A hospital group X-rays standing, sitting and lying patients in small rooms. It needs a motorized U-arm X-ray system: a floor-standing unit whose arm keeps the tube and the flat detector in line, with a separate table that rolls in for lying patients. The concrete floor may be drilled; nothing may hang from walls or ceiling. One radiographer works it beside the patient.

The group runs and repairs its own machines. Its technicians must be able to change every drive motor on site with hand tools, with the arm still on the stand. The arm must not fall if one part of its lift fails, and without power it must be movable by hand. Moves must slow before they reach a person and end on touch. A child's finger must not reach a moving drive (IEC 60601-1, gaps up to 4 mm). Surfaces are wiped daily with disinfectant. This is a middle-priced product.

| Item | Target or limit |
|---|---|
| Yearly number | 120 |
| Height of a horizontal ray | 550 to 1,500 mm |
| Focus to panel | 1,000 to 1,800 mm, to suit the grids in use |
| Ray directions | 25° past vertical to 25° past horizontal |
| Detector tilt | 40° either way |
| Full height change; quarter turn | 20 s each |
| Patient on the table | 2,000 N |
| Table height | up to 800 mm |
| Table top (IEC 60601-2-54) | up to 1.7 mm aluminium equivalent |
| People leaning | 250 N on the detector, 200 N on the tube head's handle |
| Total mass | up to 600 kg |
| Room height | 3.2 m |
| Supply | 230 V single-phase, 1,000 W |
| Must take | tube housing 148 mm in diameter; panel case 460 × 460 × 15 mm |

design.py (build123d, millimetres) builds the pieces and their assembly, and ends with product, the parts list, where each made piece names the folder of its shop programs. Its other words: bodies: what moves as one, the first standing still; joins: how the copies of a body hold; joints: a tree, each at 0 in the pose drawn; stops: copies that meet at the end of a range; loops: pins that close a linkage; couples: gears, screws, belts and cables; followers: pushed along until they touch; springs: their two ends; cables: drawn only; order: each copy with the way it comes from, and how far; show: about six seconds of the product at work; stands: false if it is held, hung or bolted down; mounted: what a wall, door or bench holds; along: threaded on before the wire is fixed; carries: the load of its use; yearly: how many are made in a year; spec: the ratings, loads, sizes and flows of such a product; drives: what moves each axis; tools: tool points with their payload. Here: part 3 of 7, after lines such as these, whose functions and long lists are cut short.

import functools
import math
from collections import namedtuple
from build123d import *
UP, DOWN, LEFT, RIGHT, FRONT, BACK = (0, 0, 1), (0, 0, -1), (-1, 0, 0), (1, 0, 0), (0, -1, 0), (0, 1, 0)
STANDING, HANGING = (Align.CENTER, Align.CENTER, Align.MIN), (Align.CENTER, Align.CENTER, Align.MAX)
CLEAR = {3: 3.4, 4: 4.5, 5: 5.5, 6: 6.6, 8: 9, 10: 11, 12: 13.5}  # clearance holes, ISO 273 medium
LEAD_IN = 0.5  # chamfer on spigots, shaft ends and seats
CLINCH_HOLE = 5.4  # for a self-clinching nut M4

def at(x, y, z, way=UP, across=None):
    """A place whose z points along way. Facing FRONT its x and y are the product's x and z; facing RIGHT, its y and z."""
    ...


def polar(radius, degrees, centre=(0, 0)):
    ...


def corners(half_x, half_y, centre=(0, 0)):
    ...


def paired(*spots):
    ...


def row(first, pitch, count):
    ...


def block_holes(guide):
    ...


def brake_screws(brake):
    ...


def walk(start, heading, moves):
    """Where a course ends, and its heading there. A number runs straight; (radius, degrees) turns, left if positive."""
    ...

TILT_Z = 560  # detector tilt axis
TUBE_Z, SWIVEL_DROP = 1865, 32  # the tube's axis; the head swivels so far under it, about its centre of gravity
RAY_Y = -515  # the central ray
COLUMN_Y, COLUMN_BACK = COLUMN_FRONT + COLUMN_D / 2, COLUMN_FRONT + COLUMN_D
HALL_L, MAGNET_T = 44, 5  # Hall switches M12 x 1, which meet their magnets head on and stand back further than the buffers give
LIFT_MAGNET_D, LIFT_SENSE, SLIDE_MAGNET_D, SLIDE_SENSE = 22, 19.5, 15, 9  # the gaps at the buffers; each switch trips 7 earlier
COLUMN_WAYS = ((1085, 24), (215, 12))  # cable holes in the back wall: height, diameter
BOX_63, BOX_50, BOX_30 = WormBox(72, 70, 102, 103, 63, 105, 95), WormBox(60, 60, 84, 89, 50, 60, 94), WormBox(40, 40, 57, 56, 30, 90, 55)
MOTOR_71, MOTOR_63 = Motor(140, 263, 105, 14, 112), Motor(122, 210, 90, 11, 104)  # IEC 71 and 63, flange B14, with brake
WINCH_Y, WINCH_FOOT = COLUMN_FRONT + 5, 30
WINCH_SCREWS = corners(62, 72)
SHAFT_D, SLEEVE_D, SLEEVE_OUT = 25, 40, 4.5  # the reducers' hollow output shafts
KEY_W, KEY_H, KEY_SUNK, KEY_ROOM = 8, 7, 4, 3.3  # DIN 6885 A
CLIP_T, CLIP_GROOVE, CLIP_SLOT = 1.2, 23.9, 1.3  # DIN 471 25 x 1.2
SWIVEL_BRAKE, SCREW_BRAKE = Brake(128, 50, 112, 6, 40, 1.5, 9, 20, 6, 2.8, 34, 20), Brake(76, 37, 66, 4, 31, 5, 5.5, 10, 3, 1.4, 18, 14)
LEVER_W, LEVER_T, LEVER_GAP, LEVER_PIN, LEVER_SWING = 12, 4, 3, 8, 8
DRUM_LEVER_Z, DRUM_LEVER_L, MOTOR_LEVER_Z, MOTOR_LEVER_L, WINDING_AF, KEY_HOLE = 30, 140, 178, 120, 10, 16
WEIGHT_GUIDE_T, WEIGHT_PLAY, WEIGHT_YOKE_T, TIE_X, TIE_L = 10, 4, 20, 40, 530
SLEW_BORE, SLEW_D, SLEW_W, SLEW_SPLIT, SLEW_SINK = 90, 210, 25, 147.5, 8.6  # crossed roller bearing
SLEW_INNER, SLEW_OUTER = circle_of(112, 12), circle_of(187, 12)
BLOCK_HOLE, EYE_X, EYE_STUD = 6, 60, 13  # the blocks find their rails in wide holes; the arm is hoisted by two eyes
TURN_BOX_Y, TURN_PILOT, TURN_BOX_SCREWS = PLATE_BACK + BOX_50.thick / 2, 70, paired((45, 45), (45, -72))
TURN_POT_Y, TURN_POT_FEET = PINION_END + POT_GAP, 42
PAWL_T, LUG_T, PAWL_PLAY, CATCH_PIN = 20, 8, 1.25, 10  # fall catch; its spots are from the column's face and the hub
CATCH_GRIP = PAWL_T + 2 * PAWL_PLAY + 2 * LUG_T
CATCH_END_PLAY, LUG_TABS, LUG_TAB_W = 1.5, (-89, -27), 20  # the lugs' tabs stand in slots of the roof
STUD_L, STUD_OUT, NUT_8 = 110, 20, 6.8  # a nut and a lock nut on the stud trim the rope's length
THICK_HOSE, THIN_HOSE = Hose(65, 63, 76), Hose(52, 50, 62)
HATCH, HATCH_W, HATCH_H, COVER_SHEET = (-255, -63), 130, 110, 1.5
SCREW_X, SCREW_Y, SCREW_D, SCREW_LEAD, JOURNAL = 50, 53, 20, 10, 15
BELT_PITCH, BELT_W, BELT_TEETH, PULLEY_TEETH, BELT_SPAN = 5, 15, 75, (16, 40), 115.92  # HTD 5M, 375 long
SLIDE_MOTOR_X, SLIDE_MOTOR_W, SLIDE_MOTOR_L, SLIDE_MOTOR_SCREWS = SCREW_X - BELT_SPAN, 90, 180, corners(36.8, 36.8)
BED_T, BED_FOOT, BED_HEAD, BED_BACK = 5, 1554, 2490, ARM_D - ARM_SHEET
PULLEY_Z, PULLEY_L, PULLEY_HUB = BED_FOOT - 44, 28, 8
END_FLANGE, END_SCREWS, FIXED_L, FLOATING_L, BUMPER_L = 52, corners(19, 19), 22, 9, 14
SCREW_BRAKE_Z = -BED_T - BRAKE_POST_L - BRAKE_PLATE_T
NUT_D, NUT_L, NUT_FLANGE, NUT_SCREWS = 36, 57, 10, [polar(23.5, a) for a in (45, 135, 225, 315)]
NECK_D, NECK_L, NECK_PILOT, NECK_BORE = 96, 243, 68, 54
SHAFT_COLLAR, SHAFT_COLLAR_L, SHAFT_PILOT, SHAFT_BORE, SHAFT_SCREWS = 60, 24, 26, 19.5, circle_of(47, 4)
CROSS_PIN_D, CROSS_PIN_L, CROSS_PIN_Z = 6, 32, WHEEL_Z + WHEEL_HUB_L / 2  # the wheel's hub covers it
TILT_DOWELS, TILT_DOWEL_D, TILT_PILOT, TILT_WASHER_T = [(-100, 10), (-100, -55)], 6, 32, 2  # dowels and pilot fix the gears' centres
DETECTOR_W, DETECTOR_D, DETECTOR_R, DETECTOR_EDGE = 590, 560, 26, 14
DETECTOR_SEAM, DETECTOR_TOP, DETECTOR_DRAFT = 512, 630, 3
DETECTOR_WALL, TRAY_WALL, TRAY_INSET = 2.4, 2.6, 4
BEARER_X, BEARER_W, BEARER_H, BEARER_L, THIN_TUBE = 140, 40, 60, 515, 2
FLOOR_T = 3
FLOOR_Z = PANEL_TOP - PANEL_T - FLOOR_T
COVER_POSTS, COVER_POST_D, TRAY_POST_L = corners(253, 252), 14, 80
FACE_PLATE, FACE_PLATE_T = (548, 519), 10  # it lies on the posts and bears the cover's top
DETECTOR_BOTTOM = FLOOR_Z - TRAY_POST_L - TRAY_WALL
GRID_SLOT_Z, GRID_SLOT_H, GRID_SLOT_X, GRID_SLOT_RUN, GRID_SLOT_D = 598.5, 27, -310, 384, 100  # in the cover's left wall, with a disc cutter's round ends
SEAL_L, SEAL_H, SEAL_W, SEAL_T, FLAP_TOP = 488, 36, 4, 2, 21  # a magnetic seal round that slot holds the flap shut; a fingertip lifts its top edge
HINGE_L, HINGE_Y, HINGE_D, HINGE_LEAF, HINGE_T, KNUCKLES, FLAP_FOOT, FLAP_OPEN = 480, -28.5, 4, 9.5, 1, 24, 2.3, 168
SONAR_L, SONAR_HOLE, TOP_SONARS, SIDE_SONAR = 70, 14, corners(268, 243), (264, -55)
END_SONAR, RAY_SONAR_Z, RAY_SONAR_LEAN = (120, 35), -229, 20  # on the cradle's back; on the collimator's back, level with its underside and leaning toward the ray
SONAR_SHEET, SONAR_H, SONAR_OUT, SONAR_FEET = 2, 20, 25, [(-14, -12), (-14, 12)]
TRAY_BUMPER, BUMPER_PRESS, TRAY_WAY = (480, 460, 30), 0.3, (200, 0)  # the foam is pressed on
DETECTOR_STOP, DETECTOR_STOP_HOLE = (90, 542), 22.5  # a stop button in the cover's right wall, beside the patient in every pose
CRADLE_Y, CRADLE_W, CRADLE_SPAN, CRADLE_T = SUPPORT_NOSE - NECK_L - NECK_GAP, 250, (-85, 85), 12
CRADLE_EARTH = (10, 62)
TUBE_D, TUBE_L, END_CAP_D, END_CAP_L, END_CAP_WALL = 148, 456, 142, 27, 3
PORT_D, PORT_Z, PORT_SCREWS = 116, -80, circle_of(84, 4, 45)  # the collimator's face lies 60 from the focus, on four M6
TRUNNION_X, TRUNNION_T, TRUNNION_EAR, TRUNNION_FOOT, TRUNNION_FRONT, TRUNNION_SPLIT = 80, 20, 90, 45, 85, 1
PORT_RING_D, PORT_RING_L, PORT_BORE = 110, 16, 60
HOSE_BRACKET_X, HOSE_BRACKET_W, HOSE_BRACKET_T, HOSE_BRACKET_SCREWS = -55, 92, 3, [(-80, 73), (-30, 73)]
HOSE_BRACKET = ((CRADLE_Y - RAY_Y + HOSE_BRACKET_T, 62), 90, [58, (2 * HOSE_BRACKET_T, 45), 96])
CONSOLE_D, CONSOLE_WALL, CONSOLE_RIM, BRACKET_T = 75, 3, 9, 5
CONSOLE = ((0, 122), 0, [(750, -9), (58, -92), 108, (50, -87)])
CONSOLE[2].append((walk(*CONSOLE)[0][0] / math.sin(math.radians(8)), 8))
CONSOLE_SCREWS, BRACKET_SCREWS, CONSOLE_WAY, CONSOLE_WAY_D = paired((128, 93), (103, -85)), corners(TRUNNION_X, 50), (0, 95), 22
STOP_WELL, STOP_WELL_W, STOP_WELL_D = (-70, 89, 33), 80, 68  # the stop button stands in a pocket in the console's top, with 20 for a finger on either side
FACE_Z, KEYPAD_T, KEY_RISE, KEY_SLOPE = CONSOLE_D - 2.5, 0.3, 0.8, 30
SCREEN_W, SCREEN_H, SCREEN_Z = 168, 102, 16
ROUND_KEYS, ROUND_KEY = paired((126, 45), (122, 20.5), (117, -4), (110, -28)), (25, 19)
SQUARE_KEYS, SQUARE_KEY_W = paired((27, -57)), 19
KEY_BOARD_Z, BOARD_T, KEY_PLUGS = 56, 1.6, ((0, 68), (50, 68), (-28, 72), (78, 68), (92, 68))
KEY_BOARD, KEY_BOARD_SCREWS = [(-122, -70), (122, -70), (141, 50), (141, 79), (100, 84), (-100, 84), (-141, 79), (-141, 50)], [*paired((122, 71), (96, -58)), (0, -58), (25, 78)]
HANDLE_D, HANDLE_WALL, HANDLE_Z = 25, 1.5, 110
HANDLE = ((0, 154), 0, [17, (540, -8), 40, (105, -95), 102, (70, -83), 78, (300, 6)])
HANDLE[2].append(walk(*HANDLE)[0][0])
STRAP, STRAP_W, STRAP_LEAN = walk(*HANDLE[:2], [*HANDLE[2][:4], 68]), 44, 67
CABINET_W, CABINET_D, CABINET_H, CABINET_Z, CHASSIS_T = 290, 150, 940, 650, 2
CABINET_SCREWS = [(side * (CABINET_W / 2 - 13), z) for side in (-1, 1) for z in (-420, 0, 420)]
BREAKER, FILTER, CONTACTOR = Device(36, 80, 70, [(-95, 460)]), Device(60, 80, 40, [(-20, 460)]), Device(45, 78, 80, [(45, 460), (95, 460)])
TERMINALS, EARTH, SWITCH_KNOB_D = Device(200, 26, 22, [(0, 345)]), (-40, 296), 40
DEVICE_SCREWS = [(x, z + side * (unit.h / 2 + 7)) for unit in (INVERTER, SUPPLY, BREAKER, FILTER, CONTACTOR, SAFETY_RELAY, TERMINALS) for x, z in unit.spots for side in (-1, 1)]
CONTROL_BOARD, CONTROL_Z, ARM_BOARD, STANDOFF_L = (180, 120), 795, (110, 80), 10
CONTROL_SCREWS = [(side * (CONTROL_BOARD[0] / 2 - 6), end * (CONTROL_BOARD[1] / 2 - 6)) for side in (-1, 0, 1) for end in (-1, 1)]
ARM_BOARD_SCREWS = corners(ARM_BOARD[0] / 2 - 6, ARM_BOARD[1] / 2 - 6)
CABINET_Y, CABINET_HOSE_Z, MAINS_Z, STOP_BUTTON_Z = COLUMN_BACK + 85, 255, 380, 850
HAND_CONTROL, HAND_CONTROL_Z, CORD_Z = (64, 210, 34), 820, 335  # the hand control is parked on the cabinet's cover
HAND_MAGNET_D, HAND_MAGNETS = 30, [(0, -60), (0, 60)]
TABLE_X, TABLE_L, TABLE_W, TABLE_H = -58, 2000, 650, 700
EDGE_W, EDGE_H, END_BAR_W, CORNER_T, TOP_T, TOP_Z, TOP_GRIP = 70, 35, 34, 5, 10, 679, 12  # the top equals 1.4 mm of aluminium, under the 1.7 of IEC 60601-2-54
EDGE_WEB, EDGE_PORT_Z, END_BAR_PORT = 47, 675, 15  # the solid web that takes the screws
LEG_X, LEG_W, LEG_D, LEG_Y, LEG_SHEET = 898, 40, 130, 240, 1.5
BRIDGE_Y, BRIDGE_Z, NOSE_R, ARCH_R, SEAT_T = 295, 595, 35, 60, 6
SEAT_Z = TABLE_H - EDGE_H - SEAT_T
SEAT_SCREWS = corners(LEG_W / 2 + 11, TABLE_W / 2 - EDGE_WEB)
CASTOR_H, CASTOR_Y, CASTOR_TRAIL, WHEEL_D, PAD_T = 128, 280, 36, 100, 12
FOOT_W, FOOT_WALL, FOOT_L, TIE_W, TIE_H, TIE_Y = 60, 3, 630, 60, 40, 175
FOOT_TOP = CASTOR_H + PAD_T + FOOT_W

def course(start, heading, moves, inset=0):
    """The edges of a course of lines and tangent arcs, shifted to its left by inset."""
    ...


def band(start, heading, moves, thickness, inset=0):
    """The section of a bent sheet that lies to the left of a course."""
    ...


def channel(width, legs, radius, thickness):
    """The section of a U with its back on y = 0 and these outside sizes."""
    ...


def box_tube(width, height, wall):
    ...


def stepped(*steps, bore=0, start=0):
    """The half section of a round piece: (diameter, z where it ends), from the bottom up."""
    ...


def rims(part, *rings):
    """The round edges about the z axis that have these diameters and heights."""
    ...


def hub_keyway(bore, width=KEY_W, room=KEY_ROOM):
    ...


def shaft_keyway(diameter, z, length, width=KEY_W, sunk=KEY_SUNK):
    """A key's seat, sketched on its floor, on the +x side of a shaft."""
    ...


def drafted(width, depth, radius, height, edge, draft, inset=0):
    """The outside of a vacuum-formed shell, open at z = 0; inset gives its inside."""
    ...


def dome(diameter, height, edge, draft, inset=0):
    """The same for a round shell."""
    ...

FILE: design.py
COVER_SHAPE = (DETECTOR_W, DETECTOR_D, DETECTOR_R, DETECTOR_TOP - DETECTOR_SEAM, DETECTOR_EDGE, DETECTOR_DRAFT)
TRAY_SHAPE = (DETECTOR_W - 2 * TRAY_INSET, DETECTOR_D - 2 * TRAY_INSET, DETECTOR_R - TRAY_INSET, DETECTOR_SEAM - DETECTOR_BOTTOM - 0.5, 10, 5)
NOTCH_W, NOTCH_H = NECK_D + 3, TILT_Z + NECK_D / 2 + 1.5 - DETECTOR_SEAM  # for the neck


def on_cover(side, y, z):
    """A place on the cover's left (-1) or right (1) wall, about the central ray; its y runs up the wall."""
    out, up = polar(1, DETECTOR_DRAFT)
    return at(side * (DETECTOR_W / 2 - (z - DETECTOR_SEAM) * up / out), y, z - DETECTOR_SEAM, (side * out, 0, up), (0, side, 0))


def make_detector_cover():
    with BuildPart() as cover:
        add(drafted(*COVER_SHAPE))
        add(drafted(*COVER_SHAPE, DETECTOR_WALL), mode=Mode.SUBTRACT)
        with Locations((0, DETECTOR_D / 2, 0)):
            Box(NOTCH_W, 30, NOTCH_H, align=STANDING, mode=Mode.SUBTRACT)
        with BuildSketch(Plane((GRID_SLOT_X, 0, GRID_SLOT_Z - DETECTOR_SEAM))):
            SlotCenterToCenter(GRID_SLOT_RUN, GRID_SLOT_D, rotation=90)
        extrude(amount=GRID_SLOT_H / 2, both=True, mode=Mode.SUBTRACT)
        with Locations(TOP_SONARS, at(0, SIDE_SONAR[1], FLOOR_Z - SONAR_H - DETECTOR_SEAM, RIGHT)):
            Hole(SONAR_HOLE / 2)
        with Locations(on_cover(1, *DETECTOR_STOP)):
            Hole(DETECTOR_STOP_HOLE / 2, 2 * DETECTOR_WALL)
    return cover.part


def make_grid_flap():
    """Its origin is the middle of the slot that it shuts."""
    with BuildPart() as flap:
        with BuildSketch(), Locations((0, HINGE_Y + FLAP_FOOT)):
            RectangleRounded(SEAL_L + 2, FLAP_TOP - HINGE_Y - FLAP_FOOT, 4, align=(Align.CENTER, Align.MIN))
        extrude(amount=COVER_SHEET)
    return flap.part


def make_detector_tray():
    with BuildPart() as tray:
        add(drafted(*TRAY_SHAPE))
        add(drafted(*TRAY_SHAPE, TRAY_WALL), mode=Mode.SUBTRACT)
        with Locations(COVER_POSTS):
            Hole(CLEAR[5] / 2)
        with Locations(TRAY_WAY):
            Hole(4)
    return tray.part


FACE_PLATE_Z = DETECTOR_TOP - DETECTOR_WALL - FACE_PLATE_T
COVER_POST_L = FACE_PLATE_Z - FLOOR_Z - FLOOR_T


def make_cover_post():
    with BuildPart() as post:
        Cylinder(COVER_POST_D / 2, COVER_POST_L, align=STANDING)
        Hole(2.5, 18)
    return post.part


# ================================================================ Tube head
def make_cradle():
    with BuildPart() as cradle:
        with BuildSketch():
            with Locations((0, sum(CRADLE_SPAN) / 2)):
                RectangleRounded(CRADLE_W, CRADLE_SPAN[1] - CRADLE_SPAN[0], 12)
            with Locations([(x, z - SWIVEL_DROP) for x, z in SHAFT_SCREWS], corners(TRUNNION_X, TRUNNION_FOOT)):
                Circle(CLEAR[8] / 2, mode=Mode.SUBTRACT)
        extrude(amount=CRADLE_T)
        with Locations((0, -SWIVEL_DROP)):
            Hole(SHAFT_PILOT / 2)
        with Locations(HOSE_BRACKET_SCREWS, CRADLE_EARTH):
            Hole(2.5)
        with Locations([(END_SONAR[0] + x, END_SONAR[1] + z) for x, z in SONAR_FEET]):
            Hole(2)
    return cradle.part


def make_trunnion_saddle():
    """The rear half of a ring that clamps the tube. Its origin is the tube's axis, and x runs back."""
    foot, ear = CRADLE_Y - CRADLE_T - RAY_Y, TRUNNION_EAR + 9
    with BuildPart() as saddle:
        with BuildSketch():
            Polygon((0, -ear), (30, -ear), (foot, -TRUNNION_FOOT - 14), (foot, TRUNNION_FOOT + 14), (30, ear), (0, ear), align=None)
            Circle(TUBE_D / 2, mode=Mode.SUBTRACT)
        extrude(amount=TRUNNION_T / 2, both=True)
        with Locations([at(foot, side * TRUNNION_FOOT, 0, RIGHT) for side in (-1, 1)]):
            Hole(4, 24)
        with Locations([at(0, side * TRUNNION_EAR, 0, LEFT) for side in (-1, 1)]):
            Hole(3, 20)
    return saddle.part


def make_trunnion_cap():
    """The front half, which also carries the console."""
    ear, neck = TRUNNION_EAR + 9, TRUNNION_EAR - 7
    with BuildPart() as cap:
        with BuildSketch():
            half = [(-TRUNNION_SPLIT, ear), (-16, ear), (-16, neck), (-55, neck - 6), (-TRUNNION_FRONT, 60)]
            Polygon(*half, *[(x, -y) for x, y in half[::-1]], align=None)
            Circle(TUBE_D / 2, mode=Mode.SUBTRACT)
        extrude(amount=TRUNNION_T / 2, both=True)
        with Locations([at(-8, side * TRUNNION_EAR, 0, LEFT) for side in (-1, 1)]):
            Hole(CLEAR[6] / 2, 8)
        with Locations([at(-TRUNNION_FRONT, z, 0, LEFT) for x, z in BRACKET_SCREWS[::2]]):
            Hole(3, 18)
    return cap.part


def make_port_ring():
    """The collimator's collar goes over it, and four screws bear in its groove. Its origin is the tube's port."""
    with BuildPart() as ring:
        revolve(stepped((PORT_RING_D, 7), (PORT_RING_D - 6, 13), (PORT_RING_D, PORT_RING_L), bore=PORT_BORE), Axis.Z)
        chamfer(rims(ring, (PORT_RING_D, PORT_RING_L), (PORT_RING_D, 0)), LEAD_IN)
        with Locations([(x, y, PORT_RING_L) for x, y in PORT_SCREWS]):
            CounterSinkHole(CLEAR[6] / 2, 1.12 * 6, counter_sink_angle=90)
    return ring.part


END_CAP_SCREWS = paired((45, 0))


def make_tube_end_cap():
    with BuildPart() as cap:
        add(dome(END_CAP_D, END_CAP_L, 14, 2))
        add(dome(END_CAP_D, END_CAP_L, 14, 2, END_CAP_WALL), mode=Mode.SUBTRACT)
        with Locations(END_CAP_SCREWS):
            Cone(6.2, 7, END_CAP_L - 1, align=STANDING)
            with Locations((0, 0, END_CAP_WALL)):
                Cone(4.4, 5, END_CAP_L, align=STANDING, mode=Mode.SUBTRACT)
        roots = cap.edges().filter_by(GeomType.CIRCLE).filter_by(lambda edge: edge.radius < 8 and 1 < edge.arc_center.Z < END_CAP_L - 1)
        fillet(roots, 0.8)
        with Locations(END_CAP_SCREWS):
            Hole(CLEAR[4] / 2)
    return cap.part


HOSE_SEAT = walk(*HOSE_BRACKET[:2], [*HOSE_BRACKET[2][:2], 50])[0]


def make_hose_bracket():
    """Its origin is the tube's axis; x runs back."""
    with BuildPart() as bracket:
        extrude(band(*HOSE_BRACKET, HOSE_BRACKET_T), HOSE_BRACKET_W / 2, both=True)
        with Locations(at(*HOSE_SEAT, 0, (*polar(1, 45), 0))):
            Hole(THICK_HOSE.thread / 2 + 0.25, 2 * HOSE_BRACKET_T)
        with Locations([at(HOSE_BRACKET[0][0], z, x - HOSE_BRACKET_X, RIGHT) for x, z in HOSE_BRACKET_SCREWS]):
            Hole(CLEAR[5] / 2, 2 * HOSE_BRACKET_T)
    return bracket.part


# ================================================================ Console: the origin of its pieces is on its back, before the tube's middle
def console_outline(inset=0):
    half = course(*CONSOLE, -inset)
    with BuildSketch() as outline:
        make_face([*half, *[edge.mirror(Plane.YZ) for edge in half]])
    return outline.sketch


def make_console_bracket():
    """The console's back, with two straps that reach forward to the handle."""
    bend = 1.5 * BRACKET_T
    rise = (HANDLE_Z + BRACKET_T / 2 - bend * (1 - math.cos(math.radians(STRAP_LEAN)))) / math.sin(math.radians(STRAP_LEAN)) - HANDLE_D / 2
    strap = band(polar(HANDLE_D / 2, 180 + STRAP_LEAN, (0, HANDLE_Z)), 180 + STRAP_LEAN, [rise, (bend, -STRAP_LEAN), 25], BRACKET_T, -BRACKET_T / 2)
    with BuildPart() as bracket:
        extrude(Plane(STRAP[0], x_dir=polar(1, STRAP[1] + 90), z_dir=polar(1, STRAP[1])) * strap, STRAP_W / 2, both=True)
        mirror(about=Plane.YZ)
        with BuildSketch():
            add(console_outline(1))
            with Locations(CONSOLE_SCREWS):
                Circle(CLEAR[4] / 2, mode=Mode.SUBTRACT)
            with Locations(BRACKET_SCREWS):
                Circle(CLEAR[6] / 2, mode=Mode.SUBTRACT)
            with Locations(CONSOLE_WAY):
                Circle(CONSOLE_WAY_D / 2, mode=Mode.SUBTRACT)
        extrude(amount=-BRACKET_T)
    return bracket.part


def make_handle_half():
    path = Wire(course(*HANDLE))
    with BuildPart() as half:
        with BuildSketch(Plane(path @ 0, z_dir=path % 0)):
            Circle(HANDLE_D / 2)
            Circle(HANDLE_D / 2 - HANDLE_WALL, mode=Mode.SUBTRACT)
        sweep(path=path)
    return half.part


def key_outlines(inset=0):
    """The oval keys are drawn with four arcs each."""
    (width, height), end = [size - 2 * inset for size in ROUND_KEY], 7.5 - inset
    reach, rise = width / 2 - end, height / 2 - end
    flank, angle = end + (reach**2 + rise**2) / (2 * rise), 2 * math.degrees(math.atan(rise / reach))
    oval = Face(Wire(course((0, -height / 2), 0, [(flank, angle), (end, 180 - 2 * angle), (flank, 2 * angle), (end, 180 - 2 * angle), (flank, angle)])))
    with BuildSketch() as keys:
        with Locations(ROUND_KEYS):
            add(oval)
        with Locations(SQUARE_KEYS):
            RectangleRounded(SQUARE_KEY_W - 2 * inset, SQUARE_KEY_W - 2 * inset, 3 - inset)
    return keys.sketch


def stop_pocket(grow=0):
    with BuildSketch() as pocket:
        with Locations((STOP_WELL[0], STOP_WELL[1] - grow)):
            RectangleRounded(STOP_WELL_W + 2 * grow, STOP_WELL_W, 6 + grow, align=(Align.CENTER, Align.MIN))
    return pocket.sketch


def make_console_shell():
    inside = CONSOLE_D - 5
    with BuildPart() as room:
        extrude(console_outline(CONSOLE_WALL), inside, dir=UP)
        extrude(stop_pocket(CONSOLE_WALL), inside, mode=Mode.SUBTRACT)
    with BuildPart() as shell:
        extrude(console_outline(), CONSOLE_D, dir=UP)
        fillet(shell.faces().sort_by(Axis.Z)[-1].edges(), 6)
        add(room.part, mode=Mode.SUBTRACT)
        extrude(stop_pocket(), STOP_WELL_D, mode=Mode.SUBTRACT)
        with Locations(at(*STOP_WELL, BACK)):
            Hole(11.15, CONSOLE_WALL)
        extrude(Plane.XY.offset(FACE_Z) * console_outline(CONSOLE_RIM), CONSOLE_D, dir=UP, mode=Mode.SUBTRACT)
        with BuildSketch(Plane.XY.offset(inside)):
            with Locations((0, SCREEN_Z)):
                RectangleRounded(SCREEN_W + 1, SCREEN_H + 1, 3)
            add(key_outlines())
        extrude(amount=CONSOLE_D, mode=Mode.SUBTRACT)
        with Locations(CONSOLE_SCREWS):
            Cylinder(5, inside, align=STANDING)
            Hole(1.65, 16)
        with Locations([(x, y, KEY_BOARD_Z) for x, y in KEY_BOARD_SCREWS]):
            Cylinder(3.75, inside - KEY_BOARD_Z, align=STANDING)
            Hole(1.15, 10)
    return shell.part


def key_pillows(grow=0):
    """The keys' embossed shape, from z = grow; grow gives the film's outside."""
    with BuildPart() as pillows:
        extrude(Plane.XY.offset(grow) * key_outlines(-grow * math.tan(math.radians(45 - KEY_SLOPE / 2))), KEY_RISE, taper=KEY_SLOPE)
    return pillows.part


def keypad_outline():
    with BuildSketch() as outline:
        add(console_outline(CONSOLE_RIM + 0.4))
        with Locations((0, SCREEN_Z)):
            RectangleRounded(SCREEN_W + 0.6, SCREEN_H + 0.6, 3.3, mode=Mode.SUBTRACT)
    return outline.sketch


def make_keypad():
    """A closed polyester film with embossed keys. It is glued down all over, and seals the console's face."""
    with BuildPart() as pad:
        extrude(keypad_outline(), KEYPAD_T, dir=UP)
        add(key_pillows(KEYPAD_T))
        add(key_pillows(), mode=Mode.SUBTRACT)
    return pad.part


def circuit_board(outline, screws):
    with BuildPart() as board:
        with BuildSketch():
            Polygon(*outline, align=None)
            with Locations(screws):
                Circle(1.6, mode=Mode.SUBTRACT)
        extrude(amount=BOARD_T)
    return board.part


def board_outline(width, height):
    return [(-width / 2, -height / 2), (width / 2, -height / 2), (width / 2, height / 2), (-width / 2, height / 2)]


def make_key_board():
    return circuit_board(KEY_BOARD, KEY_BOARD_SCREWS)


def make_arm_board():
    return circuit_board(board_outline(*ARM_BOARD), ARM_BOARD_SCREWS)


def make_control_board():
    return circuit_board(board_outline(*CONTROL_BOARD), CONTROL_SCREWS)


# ================================================================ Cabinet: the origin of its sheets is its middle, on the column's back
def make_cabinet_chassis():
    bend, depth, lip = (2 * CHASSIS_T, 90), CABINET_D - COVER_SHEET, 24
    side = [lip - bend[0], bend, depth - 2 * bend[0], bend]
    with BuildPart() as chassis:
        extrude(band((lip - CABINET_W / 2, depth), 180, [*side, CABINET_W - 2 * bend[0], *side[::-1]], CHASSIS_T), CABINET_H / 2 - 2 * COVER_SHEET, both=True)
        holes = [(at(x, 0, z - CABINET_Z, BACK), CLEAR[4]) for x, z in DEVICE_SCREWS] + [(at(EARTH[0], 0, EARTH[1] - CABINET_Z, BACK), CLEAR[5])]
        holes += [(at(x, 0, CONTROL_Z - CABINET_Z + z, BACK), 4.2) for x, z in CONTROL_SCREWS]
        holes += [(at(0, 0, z - CABINET_Z, BACK), diameter + 16) for z, diameter in COLUMN_WAYS]
        holes += [(at(x, depth, z, BACK), CLINCH_HOLE) for x, z in CABINET_SCREWS]
        holes += [(at(side * CABINET_W / 2, CABINET_Y - COLUMN_BACK, z - CABINET_Z, RIGHT), diameter) for side, z, diameter in
                  ((1, CABINET_HOSE_Z, THICK_HOSE.thread + 0.5), (-1, CABINET_HOSE_Z, THICK_HOSE.thread + 0.5), (-1, MAINS_Z, 20.3), (-1, CORD_Z, 20.3), (1, STOP_BUTTON_Z, 22.3))]
        for diameter in {d for _, d in holes}:
            with Locations([place for place, d in holes if d == diameter]):
                Hole(diameter / 2, 2 * CHASSIS_T)
    return chassis.part


def make_cabinet_cover():
    with BuildPart() as cover:
        with BuildSketch(Plane((0, CABINET_D, 0), x_dir=UP, z_dir=RIGHT)):
            add(channel(CABINET_H, CABINET_D - 1, 2 * COVER_SHEET, COVER_SHEET))
        extrude(amount=CABINET_W / 2, both=True)
        with BuildSketch(Plane(at(0, CABINET_D, 0, BACK))):
            with Locations(CABINET_SCREWS):
                Circle(CLEAR[4] / 2)
            with Locations([(x, CABINET_Z - z) for x, z in BREAKER.spots]):
                Circle(SWITCH_KNOB_D / 2 + 1)
            with Locations((0, -370), (0, 370)), GridLocations(74, 14, 3, 6):
                SlotOverall(60, 5)
        extrude(amount=-COVER_SHEET, mode=Mode.SUBTRACT)
    return cover.part


# ================================================================ Table
def edge_section():
    """A long rail, from its outer edge inward and from the floor up: its outline and its two chambers."""
    low, slot = TABLE_H - EDGE_H, EDGE_W - TOP_GRIP - 1
    outline = [(4, low), (EDGE_W, low), (EDGE_W, TOP_Z), (slot, TOP_Z), (slot, TOP_Z + TOP_T + 0.4), (EDGE_W, TOP_Z + TOP_T + 0.4), (EDGE_W, TABLE_H - 2),
               (EDGE_W - 4, TABLE_H), (10, TABLE_H), (4, TABLE_H - 1.5), (1, TABLE_H - 4.5), (0, TABLE_H - 8), (0, TABLE_H - 11), (4, TABLE_H - 12)]
    chambers = [[(x0, low + 3), (x1, low + 3), (x1, top), (x0, top)] for x0, x1, top in ((7.5, EDGE_WEB - 5, TABLE_H - 3.5), (EDGE_WEB + 5, EDGE_W - 3, TOP_Z - 3))]
    return outline, chambers


def end_section():
    low, slot, top = TABLE_H - EDGE_H, END_BAR_W - TOP_GRIP - 1, TABLE_H - 2
    outline = [(0, low), (END_BAR_W, low), (END_BAR_W, TOP_Z), (slot, TOP_Z), (slot, TOP_Z + TOP_T + 0.4), (END_BAR_W, TOP_Z + TOP_T + 0.4), (END_BAR_W, top), (2, top), (0, top - 2)]
    return outline, [[(6, low + 3), (END_BAR_W - 3, low + 3), (END_BAR_W - 3, TOP_Z - 3), (slot - 3, TOP_Z - 3), (slot - 3, top - 3), (6, top - 3)]]


def profile_bar(section, length):
    outline, chambers = section
    with BuildPart() as bar:
        with BuildSketch(Plane((0, 0, -TABLE_H), x_dir=BACK, z_dir=RIGHT)):
            Polygon(*outline, align=None)
            for chamber in chambers:
                Polygon(*chamber, align=None, mode=Mode.SUBTRACT)
        extrude(amount=length / 2, both=True)
    return bar.part


EDGE_L, END_BAR_L = TABLE_L - 2 * CORNER_T, TABLE_W - 2 * EDGE_W


def make_table_rail():
    with BuildPart() as rail:
        add(profile_bar(edge_section(), EDGE_L))
        with Locations([(side * LEG_X + x, EDGE_WEB, -EDGE_H) for side in (-1, 1) for x, y in SEAT_SCREWS[:2]]):
            Hole(2.5, 16)
        with Locations([at(side * EDGE_L / 2, EDGE_WEB, EDGE_PORT_Z - TABLE_H, RIGHT) for side in (-1, 1)]):
            Hole(2.5, 16)
    return rail.part


def make_table_end_bar():
    with BuildPart() as bar:
        add(profile_bar(end_section(), END_BAR_L))
        with Locations([at(side * (END_BAR_L / 2 - END_BAR_PORT), 0, EDGE_PORT_Z - TABLE_H, FRONT) for side in (-1, 1)]):
            Hole(2.5, 8)
    return bar.part


CORNER_SCREWS = [(EDGE_WEB, EDGE_PORT_Z - TABLE_H), (EDGE_W + END_BAR_PORT, EDGE_PORT_Z - TABLE_H)]


def make_table_corner():
    """It closes a rail's end and ties the end bar to it."""
    with BuildPart() as corner:
        with BuildSketch():
            Polygon((3, -EDGE_H), (EDGE_W + 26, -EDGE_H), (EDGE_W + 26, -14), (EDGE_W + 4, 0.5), (-0.5, 0.5), (-0.5, -12), (3, -14), align=None)
            fillet(vertices().group_by(Axis.Y)[-1], 8)
            with Locations(CORNER_SCREWS):
                Circle(CLEAR[5] / 2, mode=Mode.SUBTRACT)
        extrude(amount=CORNER_T / 2, both=True)
    return corner.part


def make_table_top():
    with BuildPart() as top:
        Box(EDGE_L - 2 * (END_BAR_W - TOP_GRIP), END_BAR_L + 2 * TOP_GRIP, TOP_T, align=STANDING)
    return top.part


NOSE_RIM = ((-BRIDGE_Y, SEAT_Z), -90, [SEAT_Z - BRIDGE_Z - NOSE_R, (NOSE_R, 90), BRIDGE_Y - LEG_Y - NOSE_R - 2, (2, -90), BRIDGE_Z - FOOT_TOP - 2])
ARCH_RIM = ((LEG_D - LEG_Y, FOOT_TOP), 90, [BRIDGE_Z - FOOT_TOP - ARCH_R, (ARCH_R, -90), 2 * (LEG_Y - LEG_D - ARCH_R), (ARCH_R, -90), BRIDGE_Z - FOOT_TOP - ARCH_R])
LEG_ROOM = LEG_W - 2 * LEG_SHEET


def make_leg_cheek():
    nose, arch = course(*NOSE_RIM), course(*ARCH_RIM)
    far = [edge.mirror(Plane.YZ) for edge in nose]
    with BuildPart() as cheek:
        with BuildSketch():
            make_face([*nose, *arch, *far, Edge.make_line(nose[-1] @ 1, arch[0] @ 0), Edge.make_line(arch[-1] @ 1, far[-1] @ 1), Edge.make_line(far[0] @ 0, nose[0] @ 0)])
        extrude(amount=LEG_SHEET, dir=UP)
    return cheek.part


def make_leg_nose():
    with BuildPart() as strip:
        extrude(band(*NOSE_RIM, LEG_SHEET), LEG_ROOM / 2, both=True)
    return strip.part


def make_leg_arch():
    with BuildPart() as strip:
        extrude(band(*ARCH_RIM, LEG_SHEET), LEG_ROOM / 2, both=True)
    return strip.part


def make_leg_seat():
    with BuildPart() as seat:
        with BuildSketch():
            Rectangle(LEG_W, 2 * BRIDGE_Y)
            with Locations([(0, y) for x, y in SEAT_SCREWS[::2]]):
                RectangleRounded(LEG_W + 42, 2 * (BRIDGE_Y - SEAT_SCREWS[-1][1]), 6)
            with Locations(SEAT_SCREWS):
                Circle(CLEAR[5] / 2, mode=Mode.SUBTRACT)
        extrude(amount=SEAT_T)
    return seat.part


def make_table_foot():
    with BuildPart() as foot:
        with BuildSketch(Plane.XZ):
            add(box_tube(FOOT_W, FOOT_W, FOOT_WALL))
        extrude(amount=FOOT_L / 2, both=True)
        with Locations([(0, side * CASTOR_Y, -FOOT_W / 2) for side in (-1, 1)]):
            Hole(7, 6)
        with Locations([(0, side * TIE_Y, FOOT_W / 2) for side in (-1, 1)]):  # they vent the legs
            Hole(4, 6)
    return foot.part


def make_castor_pad():
    with BuildPart() as pad:
        with BuildSketch():
            RectangleRounded(44, 54, 6)
        extrude(amount=PAD_T)
        Hole(6)
    return pad.part


def make_table_tie():
    with BuildPart() as tie:
        with BuildSketch(Plane.YZ):
            add(box_tube(TIE_W, TIE_H, THIN_TUBE))
        extrude(amount=LEG_X - FOOT_W / 2, both=True)
        with Locations((0, 0, -TIE_H / 2)):  # vent
            Hole(2.5, 4)
    return tie.part


# ================================================================ Standard parts. Screws and studs in metal threads go in with medium threadlocker.
STANDARD = {
    "ISO4762 M3x6": "Board screw, Grid motor screw, Grid catch screw", "ISO4762 M3x16": "Grid screw", "ISO4762 M4x8": "Pot bracket screw, Panel screw, Sensor screw, Sensor box screw",
    "ISO4762 M4x10": "Device screw, Strip screw", "ISO4762 M4x12": "Grid guide screw, Draw wire screw, End cap screw", "ISO4762 M4x20": "Chamber screw, Guard screw",
    "ISO4762 M4x35": "Screw brake screw", "ISO4762 M5x12": "Hose bracket screw, Floating support screw, Earth screw, Lift block screw", "ISO4762 M5x16": "Seat screw",
    "ISO4762 M5x20": "Lift rail screw", "ISO4762 M5x25": "Fixed support screw", "ISO4762 M5x50": "Brake post screw", "ISO4762 M5x60": "Tilt motor screw", "ISO4762 M6x16": "Console bracket screw",
    "ISO4762 M6x20": "Post screw, Ball nut screw, Slide motor screw", "ISO4762 M6x25": "Neck screw", "ISO4762 M6x30": "Clamp screw, Link screw",
    "ISO4762 M6x40": "Motor plate screw", "ISO4762 M6x50": "Swivel brake screw", "ISO4762 M8x16": "Deck screw, Blade screw", "ISO4762 M8x20": "Support screw",
    "ISO4762 M8x25": "Cradle screw", "ISO4762 M8x30": "Beam rail screw, Saddle screw", "ISO4762 M8x40": "Winch screw", "ISO4762 M8x50": "Inner ring screw, Outer ring screw, Hanger screw",
    "ISO4762 M8x65": "Finger screw, Drum brake screw", "ISO4017 M8x100": "Turn reducer screw",
    "ISO7380 M4x8": "Cover screw, Lid screw", "ISO7380 M4x12": "Skirt screw", "ISO7380 M5x10": "Junction screw, Tray screw, Bed screw", "ISO7380 M5x16": "Corner screw, Floor screw",
    "ISO7380 M6x16": "Cap screw", "ISO10642 M6x25": "Port screw", "ISO10642 M8x20": "Slider screw", "ISO10642 M8x25": "Yoke screw",
    "ISO4026 M3x6": "Pot set screw", "ISO4026 M4x5": "Pinion set screw", "ISO4026 M4x6": "Pulley set screw", "ISO4026 M4x10": "Shaft set screw", "ISO4026 M5x12": "Collimator screw",
    "TAPPING 2.9x9.5": "Key board screw", "TAPPING 4.2x16": "Console screw",
    "ISO2338 6x22": "Crank pin", f"ISO2338 {CROSS_PIN_D}x{CROSS_PIN_L}": "Cross pin", f"ISO2338 {TILT_DOWEL_D}x40": "Tilt dowel", "ISO2338 8x18": "Stop pin", "ISO2338 10x28": "Tilt stop",
    "ISO2338 16x28": "Turn stop", f"ROD M12x{TIE_L}": "Tie rod", f"STANDOFF M3x{STANDOFF_L}": "Standoff",
    "CLINCH M4": "Cover nut, Lid nut", f"MAGNET {LIFT_MAGNET_D}x{MAGNET_T}": "Lift magnet", f"MAGNET {SLIDE_MAGNET_D}x{MAGNET_T}": "Slide magnet",
    f"MAGNET {HAND_MAGNET_D}x{MAGNET_T}": "Hand magnet",
    "ISO7040 M12": "Tie nut", "ISO7089 M5": "Support washer", "ISO7089 M6": "Cap washer, Link washer", "ISO7089 M12": "Tie washer", "ISO4032 M5": "Earth nut", "ISO4032 M8": "Rope nut",
    "ISO4035 M10x0.75": "Pot nut", "ISO4035 M12": "Plunger nut", "ISO4035 M12x1": "Switch nut, Sensor nut", "DIN6799 8": "Catch clip"}
DESIGNATION = {name: size for size, names in STANDARD.items() for name in names.split(", ")}
CAP_HEADS, BUTTON_HEADS = {3: 5.5, 4: 7, 5: 8.5, 6: 10, 8: 13}, {4: (7.6, 2.2), 5: (9.5, 2.75), 6: (10.5, 3.3)}
PAN_HEADS, HEX_KEYS = {2.9: (5.5, 2.4), 4.2: (8, 3.5)}, {3: (2.5, 2, 1.5), 4: (3, 2.5, 2), 5: (4, 3, 2.5), 6: (5, 4, 3), 8: (6, 5, 4)}
COARSE = {3: 0.5, 4: 0.7, 5: 0.8, 6: 1, 8: 1.25, 12: 1.75}


def hexagon(across, z=0):
    with BuildSketch(Plane.XY.offset(z)) as section:
        RegularPolygon(across / 2, 6, major_radius=False, rotation=30)
    return section.sketch


def ring(diameter, bore, height, start=0):
    with BuildPart() as piece:
        revolve(stepped((diameter, start + height), bore=bore, start=start), Axis.Z)
    return piece.part


def make_socket_screw(d, length):
    with BuildPart() as screw:
        revolve(stepped((d, 0), (CAP_HEADS[d], d), start=-length), Axis.Z)
        extrude(hexagon(HEX_KEYS[d][0], d), -0.55 * d, mode=Mode.SUBTRACT)
    return screw.part


def make_hexagon_screw(d, length):
    with BuildPart() as screw:
        Cylinder(d / 2, length, align=HANGING)
        extrude(hexagon(d + 5), 5.3)
    return screw.part


def make_button_screw(d, length):
    head, height = BUTTON_HEADS[d]
    with BuildPart() as screw:
        revolve(stepped((d, 0), (head, height), start=-length), Axis.Z)
        fillet(rims(screw, (head, height)), 0.85 * height)
        extrude(hexagon(HEX_KEYS[d][1], height), -0.5 * d, mode=Mode.SUBTRACT)
    return screw.part

def make_sunk_screw(d, length):
    with BuildPart() as screw:
        Cylinder(d / 2, length, align=HANGING)
        Cone(d / 2, 1.12 * d, 0.62 * d, align=HANGING)
        extrude(hexagon(HEX_KEYS[d][1]), -0.45 * d, mode=Mode.SUBTRACT)
    return screw.part


def make_set_screw(d, length):
    with BuildPart() as screw:
        Cylinder(d / 2, length, align=HANGING)
        chamfer(rims(screw, (d, -length)), 0.12 * d)
        extrude(hexagon(HEX_KEYS[d][2]), -0.5 * d, mode=Mode.SUBTRACT)
    return screw.part


def make_tapping_screw(d, length):
    head, height = PAN_HEADS[d]
    with BuildPart() as screw:
        revolve(stepped((d, 0), (head, height), start=0.8 * d - length), Axis.Z)
        fillet(rims(screw, (head, height)), 0.5 * height)
        with Locations((0, 0, -length)):
            Cone(0.1 * d, d / 2, 0.8 * d, align=STANDING)
        with Locations((0, 0, height)):
            for turn in (0, 90):
                Box(0.55 * head, 0.14 * head, 0.6 * height, rotation=(0, 0, turn), align=HANGING, mode=Mode.SUBTRACT)
    return screw.part


def make_nut(d, across, height):
    with BuildPart() as nut:
        extrude(hexagon(across), height)
        Hole(d / 2)
    return nut.part


def make_nylon_nut(d):
    with BuildPart() as nut:
        add(make_nut(d, 1.5 * d, 0.9 * d))
        add(ring(1.4 * d, d, 1.2 * d))
    return nut.part


def make_clinch_nut(d):
    with BuildPart() as nut:
        revolve(stepped((CLINCH_HOLE, 0), (7.9, 2), bore=d, start=-0.9), Axis.Z)
    return nut.part


def make_e_clip():
    with BuildPart() as clip:
        add(ring(16, 8, 1))
        with Locations((0, -5)):
            Box(6.5, 10, 4, mode=Mode.SUBTRACT)
    return clip.part


@functools.cache
def standard(name):
    """The standard part that a piece is, from its designation."""
    family, size = DESIGNATION[name].split()
    numbers = [float(number) for number in size.lstrip("M").split("x")]
    return {"ISO4762": make_socket_screw, "ISO7380": make_button_screw, "ISO10642": make_sunk_screw, "ISO4026": make_set_screw, "TAPPING": make_tapping_screw,
            "ISO2338": lambda d, length: ring(d, 0, length), "ROD": lambda d, length: ring(d, 0, length, -length), "STANDOFF": lambda d, length: ring(4.2, d, length),
            "CLINCH": make_clinch_nut, "MAGNET": lambda d, height: ring(d, 0, height), "ISO7040": make_nylon_nut,
            "ISO4035": lambda d, *pitch: make_nut(d, d + 6, d / 2), "ISO7089": lambda d: ring(2 * d, *{5: (5.3, 1), 6: (6.4, 1.6), 12: (13, 2.5)}[d]),
            "ISO4017": make_hexagon_screw, "ISO4032": lambda d: make_nut(d, *{5: (8, 4.7), 8: (13, NUT_8)}[d]), "DIN6799": lambda d: make_e_clip()}[family](*numbers)


def make_key(length, width=KEY_W, height=KEY_H):
    with BuildPart() as key:
        with BuildSketch():
            SlotOverall(length, width)
        extrude(amount=height)
    return key.part


def make_circlip():
    with BuildPart() as clip:
        with BuildSketch():
            with Locations((0, 0.6)):
                Circle(CLIP_GROOVE / 2 + 2.4)
            with Locations((0, -CLIP_GROOVE / 2 - 1)):
                RectangleRounded(12, 6, 1)
            Circle(CLIP_GROOVE / 2, mode=Mode.SUBTRACT)
            Rectangle(4.2, CLIP_GROOVE, align=(Align.CENTER, Align.MAX), mode=Mode.SUBTRACT)
            with Locations(paired((4, -CLIP_GROOVE / 2 - 1.8))):
                Circle(1, mode=Mode.SUBTRACT)
        extrude(amount=CLIP_T)
    return clip.part


def make_lock_nut(d, outside, height):
    with BuildPart() as nut:
        add(ring(outside, d, height))
        with PolarLocations(outside / 2, 4):
            Box(4, 5, 3 * height, mode=Mode.SUBTRACT)
    return nut.part


def make_catch_pin():
    grip = CATCH_GRIP + CATCH_END_PLAY
    with BuildPart() as pin:
        revolve(stepped((CATCH_PIN - 0.06, -grip - 1.05), (8, -grip), (CATCH_PIN - 0.06, 0), (14, 3), start=-grip - 4), Axis.Z)
        chamfer(rims(pin, (CATCH_PIN - 0.06, -grip - 4)), 1)
    return pin.part


def make_eye_bolt():
    with BuildPart() as eye:
        revolve(stepped((8, 0), (20, 6), start=-EYE_STUD), Axis.Z)
        with Locations(at(0, 0, 18.5, FRONT)):
            Torus(14, 4)
    return eye.part


def make_stud_end(d, stud, body, length):
    """A swaged rope end, or a buffer: a round body on a threaded stud."""
    with BuildPart() as end:
        revolve(stepped((d, 0), (body, length), start=-stud), Axis.Z)
        chamfer(rims(end, (body, length)), body / 10)
    return end.part


def make_tray_post():
    with BuildPart() as post:
        extrude(hexagon(8), TRAY_POST_L)
        Cylinder(2.5, 12, align=HANGING)
        with Locations((0, 0, TRAY_POST_L)):
            Hole(2.5, 12)
    return post.part


# ================================================================ Bought guides, bearings and drives
def guide_section(guide, gap=0):
    wide, waist, height = guide.width / 2 + gap, guide.waist / 2 + gap, guide.height
    half = [(wide, 0), (wide, 0.3 * height), (waist, 0.45 * height), (waist, 0.65 * height), (wide, 0.8 * height), (wide, height + gap - 1), (wide - 1, height + gap)]
    with BuildSketch(Plane.YZ) as section:
        Polygon(*half, *[(-y, z) for y, z in half[::-1]], align=None)
    return section.sketch


def make_rail(guide, length, holes):
    with BuildPart() as rail:
        extrude(guide_section(guide), length / 2, both=True)
        with Locations([(x, 0, guide.height) for x in holes]):
            CounterBoreHole(guide.hole / 2, guide.head / 2, guide.sink, guide.height)
    return rail.part


def make_block(guide):
    with BuildPart() as block:
        with Locations((0, 0, guide.gap)):
            Box(guide.steel, guide.block, guide.top - guide.gap, align=STANDING)
            Box(guide.length, guide.block - 1, guide.top - guide.gap - 1, align=STANDING)  # end caps with wipers
        extrude(guide_section(guide, 0.05), guide.length, both=True, mode=Mode.SUBTRACT)
        with Locations([(x, y, guide.top) for x, y in block_holes(guide)]):
            Hole(guide.screw / 2, guide.deep)
    return block.part


def make_inner_ring(bore, split, width):
    """A bearing's inner ring."""
    with BuildPart() as inner:
        revolve(stepped((split - 0.1, width / 3), (split + 2.9, 2 * width / 3), (split - 0.1, width), bore=bore), Axis.Z)
        chamfer(rims(inner, (bore, 0), (bore, width)), LEAD_IN)
    return inner.part


def race(split, width):
    return stepped((split + 2, 0.5), (split, width / 3 - 0.05), (split + 3, 2 * width / 3 + 0.05), (split, width - 0.5), (split + 2, width))


def make_outer_ring(diameter, split, width):
    with BuildPart() as outer:
        Cylinder(diameter / 2, width, align=STANDING)
        chamfer(outer.edges().filter_by(GeomType.CIRCLE), LEAD_IN)
        revolve(race(split, width), Axis.Z, mode=Mode.SUBTRACT)
    return outer.part


def make_slew_inner_ring():
    with BuildPart() as inner:
        add(make_inner_ring(SLEW_BORE, SLEW_SPLIT, SLEW_W))
        with Locations(SLEW_INNER):
            Hole(4)
    return inner.part


def make_slew_outer_ring():
    with BuildPart() as outer:
        add(make_outer_ring(SLEW_D, SLEW_SPLIT, SLEW_W))
        with Locations([(x, y, SLEW_W) for x, y in SLEW_OUTER]):
            CounterBoreHole(CLEAR[8] / 2, 7, SLEW_SINK)
    return outer.part


BALL_SPLIT, END_SPLIT, WORM_SHARE = 46, 21, 0.2  # inner rings' outsides; a worm's share of its centre distance


def worm_case(box, sleeve=SLEEVE_D):
    """A worm reducer's housing: the wheel turns about z, the worm about x, and its drive comes from +x."""
    worm = WORM_SHARE * box.offset
    with BuildPart() as case:
        with BuildSketch():
            with Locations((0, (box.high - box.low) / 2)):
                RectangleRounded(2 * box.half, box.high + box.low, 12)
        extrude(amount=box.thick / 2, both=True)
        with Locations([(0, box.high, z) for z in row(-0.3 * box.thick, 0.15 * box.thick, 5)]):  # cooling ribs
            Box(2 * box.half - 24, 8, 0.07 * box.thick, mode=Mode.SUBTRACT)
        with Locations(at(box.reach, box.offset, 0, RIGHT)):
            Cylinder(0.3 * box.flange, box.reach - box.half, align=HANGING)
            Cylinder(box.flange / 2, 8, align=HANGING)
            Cylinder(worm + 0.05, box.reach + box.half - 10, align=HANGING, mode=Mode.SUBTRACT)
        Cylinder(box.offset - worm + 1, 3 * worm + 0.2, mode=Mode.SUBTRACT)
        Hole(sleeve / 2 + 0.05)
    return case.part


def make_worm_wheel(box):
    with BuildPart() as wheel:
        Cylinder(SLEEVE_D / 2, box.thick + 2 * SLEEVE_OUT)
        Cylinder((1 - WORM_SHARE) * box.offset - 0.5, 3 * WORM_SHARE * box.offset)
        Hole(SHAFT_D / 2)
        chamfer(rims(wheel, *[(SHAFT_D, side * (box.thick / 2 + SLEEVE_OUT)) for side in (-1, 1)]), LEAD_IN)
        extrude(hub_keyway(SHAFT_D), box.thick, both=True, mode=Mode.SUBTRACT)
    return wheel.part


def make_lift_reducer():
    with BuildPart() as case:
        add(worm_case(BOX_63))
        with BuildSketch(Plane(at(0, -BOX_63.low, 0, FRONT))):  # its foot
            RectangleRounded(2 * WINCH_SCREWS[-1][1] + 24, 2 * WINCH_SCREWS[-1][0] + 20, 10)
            with Locations([(y, x) for x, y in WINCH_SCREWS]):
                Circle(CLEAR[8] / 2, mode=Mode.SUBTRACT)
        extrude(amount=WINCH_FOOT)
    return case.part


FIRST_STAGE = at(BOX_50.reach + BOX_30.thick / 2, BOX_50.offset, 0, LEFT, FRONT)  # the small reducer, on the large one's input


def make_turn_reducer():
    with BuildPart() as case:
        add(worm_case(BOX_50))
        with Locations((0, 0, -BOX_50.thick / 2)):
            add(ring(TURN_PILOT - 0.05, SLEEVE_D + 4, 3, -3))
        with Locations([(x, -z) for x, z in TURN_BOX_SCREWS]):
            Hole(CLEAR[8] / 2)
        with Locations([(x, y, BOX_50.thick / 2) for x, y in paired((TURN_POT_FEET, 0))]):
            Hole(2, 10)
    return case.part


def make_turn_first_reducer():
    return worm_case(BOX_30, 2 * WORM_SHARE * BOX_50.offset)


def make_turn_worm():
    """The large reducer's worm with the small one's wheel, in the small one's place."""
    worm, half = 2 * WORM_SHARE * BOX_50.offset, 1.5 * WORM_SHARE * BOX_30.offset
    with BuildPart() as shaft:
        revolve(stepped((worm, -half), (2 * (1 - WORM_SHARE) * BOX_30.offset - 1, half), (worm, BOX_30.thick / 2 + BOX_50.reach + BOX_50.half - 11), start=-BOX_30.thick / 2), Axis.Z)
    return shaft.part


def motor_marks(motor):
    """Along a brake motor from its flange: the two ends of its stator's room, its rear shield's back, and the brake's back."""
    return 16, 0.55 * motor.length, 0.55 * motor.length + 14, 0.55 * motor.length + 56


def make_motor_frame(motor):
    """It stands on its flange, with the terminal box toward +x."""
    front, rear, shield, brake = motor_marks(motor)
    with BuildPart() as frame:
        revolve(stepped((motor.flange, 8), (motor.body - 20, shield - 8), (motor.body, motor.length)), Axis.Z)
        fillet(rims(frame, (motor.body, motor.length)), 10)
        with Locations((0, 0, front)), PolarLocations(motor.body / 2 - 7, 24):
            Box(12, 2.5, rear - front, align=STANDING)
        with Locations((motor.box_top, 0, 64)):
            Box(motor.box_top - motor.body / 2 + 20, 76, 76, align=(Align.MAX, Align.CENTER, Align.CENTER))
        revolve(stepped((motor.shaft + 6.1, front), (motor.body - 30, rear), (motor.shaft + 6.1, shield), (motor.body - 4, motor.length - 8)), Axis.Z, mode=Mode.SUBTRACT)
        with Locations((0, 0, motor.length)), PolarLocations(0.26 * motor.body, 12):  # the cowl's grille
            Box(0.26 * motor.body, 6, 20, mode=Mode.SUBTRACT)
    return frame.part


def make_lift_motor():
    """Its cowl lets the brake's lever out, and a socket in."""
    with BuildPart() as frame:
        add(make_motor_frame(MOTOR_71))
        with Locations((0, 0, MOTOR_71.length)):
            Hole(KEY_HOLE / 2 + 2, 10)
        with BuildSketch(Plane((-MOTOR_71.body / 2, 0, MOTOR_LEVER_Z + 5), x_dir=UP, z_dir=RIGHT)):
            SlotOverall(24, LEVER_PIN + 2)
        extrude(amount=4, both=True, mode=Mode.SUBTRACT)
    return frame.part


def make_stator(diameter, start, end):
    with BuildPart() as stator:
        revolve(stepped((diameter - 10, start + 20), (diameter, end - 20), (diameter - 10, end - 4), bore=0.58 * diameter, start=start + 4), Axis.Z)
    return stator.part


def make_worm_rotor(motor, box):
    """A motor's rotor with its fan, its brake disc and the reducer's worm."""
    front, rear, shield, brake = motor_marks(motor)
    journal, core = motor.shaft + 6, 0.58 * (motor.body - 30) - 1
    with BuildPart() as rotor:
        revolve(stepped((2 * WORM_SHARE * box.offset, -0.5), (motor.shaft, 0.5), (journal, front + 0.1), (journal + 8, front + 20), (core, rear - 20), (journal + 8, rear - 0.1), (journal, shield + 0.2),
                        (0.5 * motor.body, shield + 8), (journal, brake + 8), (0.8 * motor.body, brake + 11), (journal, brake + 24), start=11 - box.reach - box.half), Axis.Z)
        with Locations((0, 0, brake + 11)), PolarLocations(0.27 * motor.body, 7):
            Box(0.25 * motor.body, 2, 13, align=STANDING)
    return rotor.part


def make_lift_rotor():
    with BuildPart() as rotor:
        add(make_worm_rotor(MOTOR_71, BOX_63))
        extrude(hexagon(WINDING_AF, motor_marks(MOTOR_71)[3] + 24), 26)
    return rotor.part


def make_brake(diameter, start, end, shaft):
    with BuildPart() as brake:
        add(ring(diameter, shaft + 8, end - start, start))
        add(ring(0.75 * diameter, 0, 8.2, start), mode=Mode.SUBTRACT)  # the disc runs here
    return brake.part


def make_spring_brake(brake):
    """Springs press its armature on the disc until its coil is fed."""
    with BuildPart() as body:
        revolve(stepped((brake.d, brake.length), bore=brake.hub + 1), Axis.Z)
        chamfer(rims(body, (brake.d, brake.length)), 1)
        add(ring(brake.circle - 2 * brake.screw, 0, brake.disc + 0.05, brake.flange), mode=Mode.SUBTRACT)
        with Locations([(x, y, brake.length) for x, y in brake_screws(brake)]):
            CounterBoreHole(CLEAR[brake.screw] / 2, CAP_HEADS[brake.screw] / 2 + 0.5, brake.length - brake.seat)
    return body.part


def make_released_brake(brake, diameter, pivot):
    """A brake with the two holes in which its lever turns."""
    with BuildPart() as body:
        add(brake)
        with Locations([pivot * at(0, side * diameter / 2, 0, (0, side, 0)) for side in (-1, 1)]):
            Hole(LEVER_PIN / 2 + 0.05, LEVER_PIN)
    return body.part


def make_release_lever(diameter, reach):
    """A yoke over the brake, with its handle toward +x. The bolts by which it draws the armature, and its lock, are left undrawn."""
    inner = diameter / 2 + LEVER_GAP
    with BuildPart() as lever:
        with BuildSketch():
            Circle(inner + LEVER_T)
            Circle(inner, mode=Mode.SUBTRACT)
            with Locations((-LEVER_W / 2, 0)):
                Rectangle(diameter, 2 * diameter, align=(Align.MIN, Align.CENTER), mode=Mode.INTERSECT)
        extrude(amount=LEVER_W / 2, both=True)
        with Locations([at(0, side * (inner + 1), 0, (0, -side, 0)) for side in (-1, 1)]):
            Cylinder(LEVER_PIN / 2, LEVER_GAP + LEVER_PIN, align=STANDING)
        with Locations(at(inner + 1, 0, 0, RIGHT)):
            Cylinder(LEVER_PIN / 2, reach - inner - 1, align=STANDING)
        with Locations((reach, 0, 0)):
            Sphere(LEVER_PIN)
    return lever.part


def make_brake_disc(brake):
    with BuildPart() as disc:
        revolve(stepped((brake.circle - 2 * brake.screw - 2, brake.flange + brake.disc), (brake.hub, brake.flange + brake.hub_l), bore=brake.bore, start=brake.flange), Axis.Z)
        chamfer(rims(disc, (brake.bore, brake.flange), (brake.bore, brake.flange + brake.hub_l)), LEAD_IN)
        extrude(hub_keyway(brake.bore, brake.key, brake.room), brake.length, mode=Mode.SUBTRACT)
    return disc.part


SLIDE_SHAFT, SLIDE_STATOR, SCREW_END, FLAT = 10, (12, 118), SCREW_BRAKE.bore, 1


def make_slide_motor():
    with BuildPart() as frame:
        with BuildSketch():
            RectangleRounded(SLIDE_MOTOR_W, SLIDE_MOTOR_W, 6)
        extrude(amount=14)
        revolve(stepped((39.9, 0), (SLIDE_MOTOR_W - 1, SLIDE_MOTOR_L), start=-3), Axis.Z)
        fillet(rims(frame, (SLIDE_MOTOR_W - 1, SLIDE_MOTOR_L)), 6)
        revolve(stepped((SLIDE_SHAFT + 0.1, SLIDE_STATOR[0]), (SLIDE_MOTOR_W - 9, SLIDE_STATOR[1]), (SLIDE_SHAFT + 0.1, SLIDE_STATOR[1] + 10),
                        (SLIDE_MOTOR_W - 4, SLIDE_MOTOR_L - 4), start=-3), Axis.Z, mode=Mode.SUBTRACT)
        with Locations(SLIDE_MOTOR_SCREWS):
            Hole(3, 14)
    return frame.part


def pulley_flat(shaft, z):
    """The flat that a pulley's set screw bears on, on the -y side."""
    with BuildSketch(Plane.XY.offset(z)) as flat:
        with Locations((0, FLAT - shaft / 2)):
            Rectangle(shaft, shaft, align=(Align.CENTER, Align.MAX))
    return flat.sketch


def small_key(z, length):
    """The key that the slide's motor and screw are sold with, on the +x side."""
    with BuildPart() as key:
        extrude(shaft_keyway(SLIDE_SHAFT, z, length, SCREW_BRAKE.key, 1.8), SCREW_BRAKE.key)
    return key.part


def make_slide_rotor():
    (front, rear), end = SLIDE_STATOR, PULLEY_Z - BED_FOOT
    with BuildPart() as rotor:
        revolve(stepped((SLIDE_SHAFT, front + 0.1), (18, front + 20), (0.58 * (SLIDE_MOTOR_W - 9) - 1, rear - 20), (18, rear - 0.1), (SLIDE_SHAFT, rear + 10.2),
                        (50, rear + 18), start=end), Axis.Z)
        extrude(pulley_flat(SLIDE_SHAFT, end + 1), PULLEY_HUB, mode=Mode.SUBTRACT)
        add(small_key(end + PULLEY_L / 2, 20))
    return rotor.part


def make_ball_screw():
    """Its origin is on the bed's foot."""
    pulley, hub, span = PULLEY_Z - BED_FOOT, SCREW_BRAKE_Z - SCREW_BRAKE.flange, BED_HEAD - BED_FOOT
    with BuildPart() as screw:
        revolve(stepped((SCREW_END, pulley + PULLEY_L), (JOURNAL, FIXED_L), (SCREW_D, span - FLOATING_L), (JOURNAL, span + 3), start=hub - SCREW_BRAKE.hub_l), Axis.Z)
        extrude(pulley_flat(SCREW_END, pulley + 1), PULLEY_HUB, mode=Mode.SUBTRACT)
        add(small_key(pulley + PULLEY_L / 2, 20))
        add(small_key(hub - SCREW_BRAKE.hub_l / 2, 12))
        extrude(hexagon(WINDING_AF, span + 3), 14)
    return screw.part


def make_ball_nut():
    """Its origin is its flange's seat."""
    with BuildPart() as nut:
        revolve(stepped((58, 0), (NUT_D, NUT_L - NUT_FLANGE), bore=SCREW_D, start=-NUT_FLANGE), Axis.Z)
        Box(60, 44, 2 * NUT_L, mode=Mode.INTERSECT)
        with Locations(NUT_SCREWS):
            Hole(CLEAR[6] / 2, NUT_FLANGE)
    return nut.part


def make_end_support(length, hole, sink=0):
    with BuildPart() as support:
        with BuildSketch():
            RectangleRounded(END_FLANGE, END_FLANGE, 6)
        extrude(amount=length)
        revolve(race(END_SPLIT, length), Axis.Z, mode=Mode.SUBTRACT)
        with Locations(END_SCREWS):
            Hole(hole / 2)
            if sink:
                with Locations((0, 0, length)):
                    Hole(4.75, sink)
    return support.part


BELT_BACK, BELT_LAND, GROOVE_DEPTH, PULLEY_FLANGE = 1.17, 0.57, 2.16, 1.5  # HTD 5M, from the pitch line
PITCH_RADII = [count * BELT_PITCH / (2 * math.pi) for count in PULLEY_TEETH]
PULLEY_SCREW_R = [shaft / 2 - FLAT + 6 for shaft in (SLIDE_SHAFT, SCREW_END)]


def make_pulley(which):
    radius, bore = PITCH_RADII[which] - BELT_LAND, (SLIDE_SHAFT, SCREW_END)[which]
    with BuildPart() as pulley:
        revolve(stepped((2 * PULLEY_SCREW_R[which] + 2, PULLEY_HUB), (2 * radius + 7, PULLEY_HUB + PULLEY_FLANGE), (2 * radius, PULLEY_L - PULLEY_FLANGE),
                        (2 * radius + 7, PULLEY_L), bore=bore), Axis.Z)
        with BuildSketch(Plane.XY.offset(PULLEY_HUB + PULLEY_FLANGE)):
            with PolarLocations(radius, PULLEY_TEETH[which]):
                SlotOverall(2 * GROOVE_DEPTH, 3.05)
        extrude(amount=PULLEY_L - PULLEY_HUB - 2 * PULLEY_FLANGE, mode=Mode.SUBTRACT)
        extrude(hub_keyway(bore, SCREW_BRAKE.key, SCREW_BRAKE.room), PULLEY_L, mode=Mode.SUBTRACT)
        with Locations(at(0, -bore, PULLEY_HUB / 2, FRONT)):
            Hole(2, bore)
    return pulley.part


def make_belt():
    """Its origin is the small pulley's axis."""
    (small, large), lean = PITCH_RADII, math.degrees(math.asin((PITCH_RADII[1] - PITCH_RADII[0]) / BELT_SPAN))
    run = BELT_SPAN * math.cos(math.radians(lean))
    loop = (polar(small, -90 - lean), -lean, [run, (large, 180 + 2 * lean), run, (small, 180 - 2 * lean)])
    with BuildPart() as belt:
        extrude(Face(Wire(course(*loop, -BELT_BACK)), [Wire(course(*loop, BELT_LAND))]), BELT_W / 2, both=True)
    return belt.part


TILT_SHAFT_L, TILT_KEY, TILT_WORM, TILT_MOTOR_D, TILT_MOTOR_END = 24, 14, 18, 50, -130
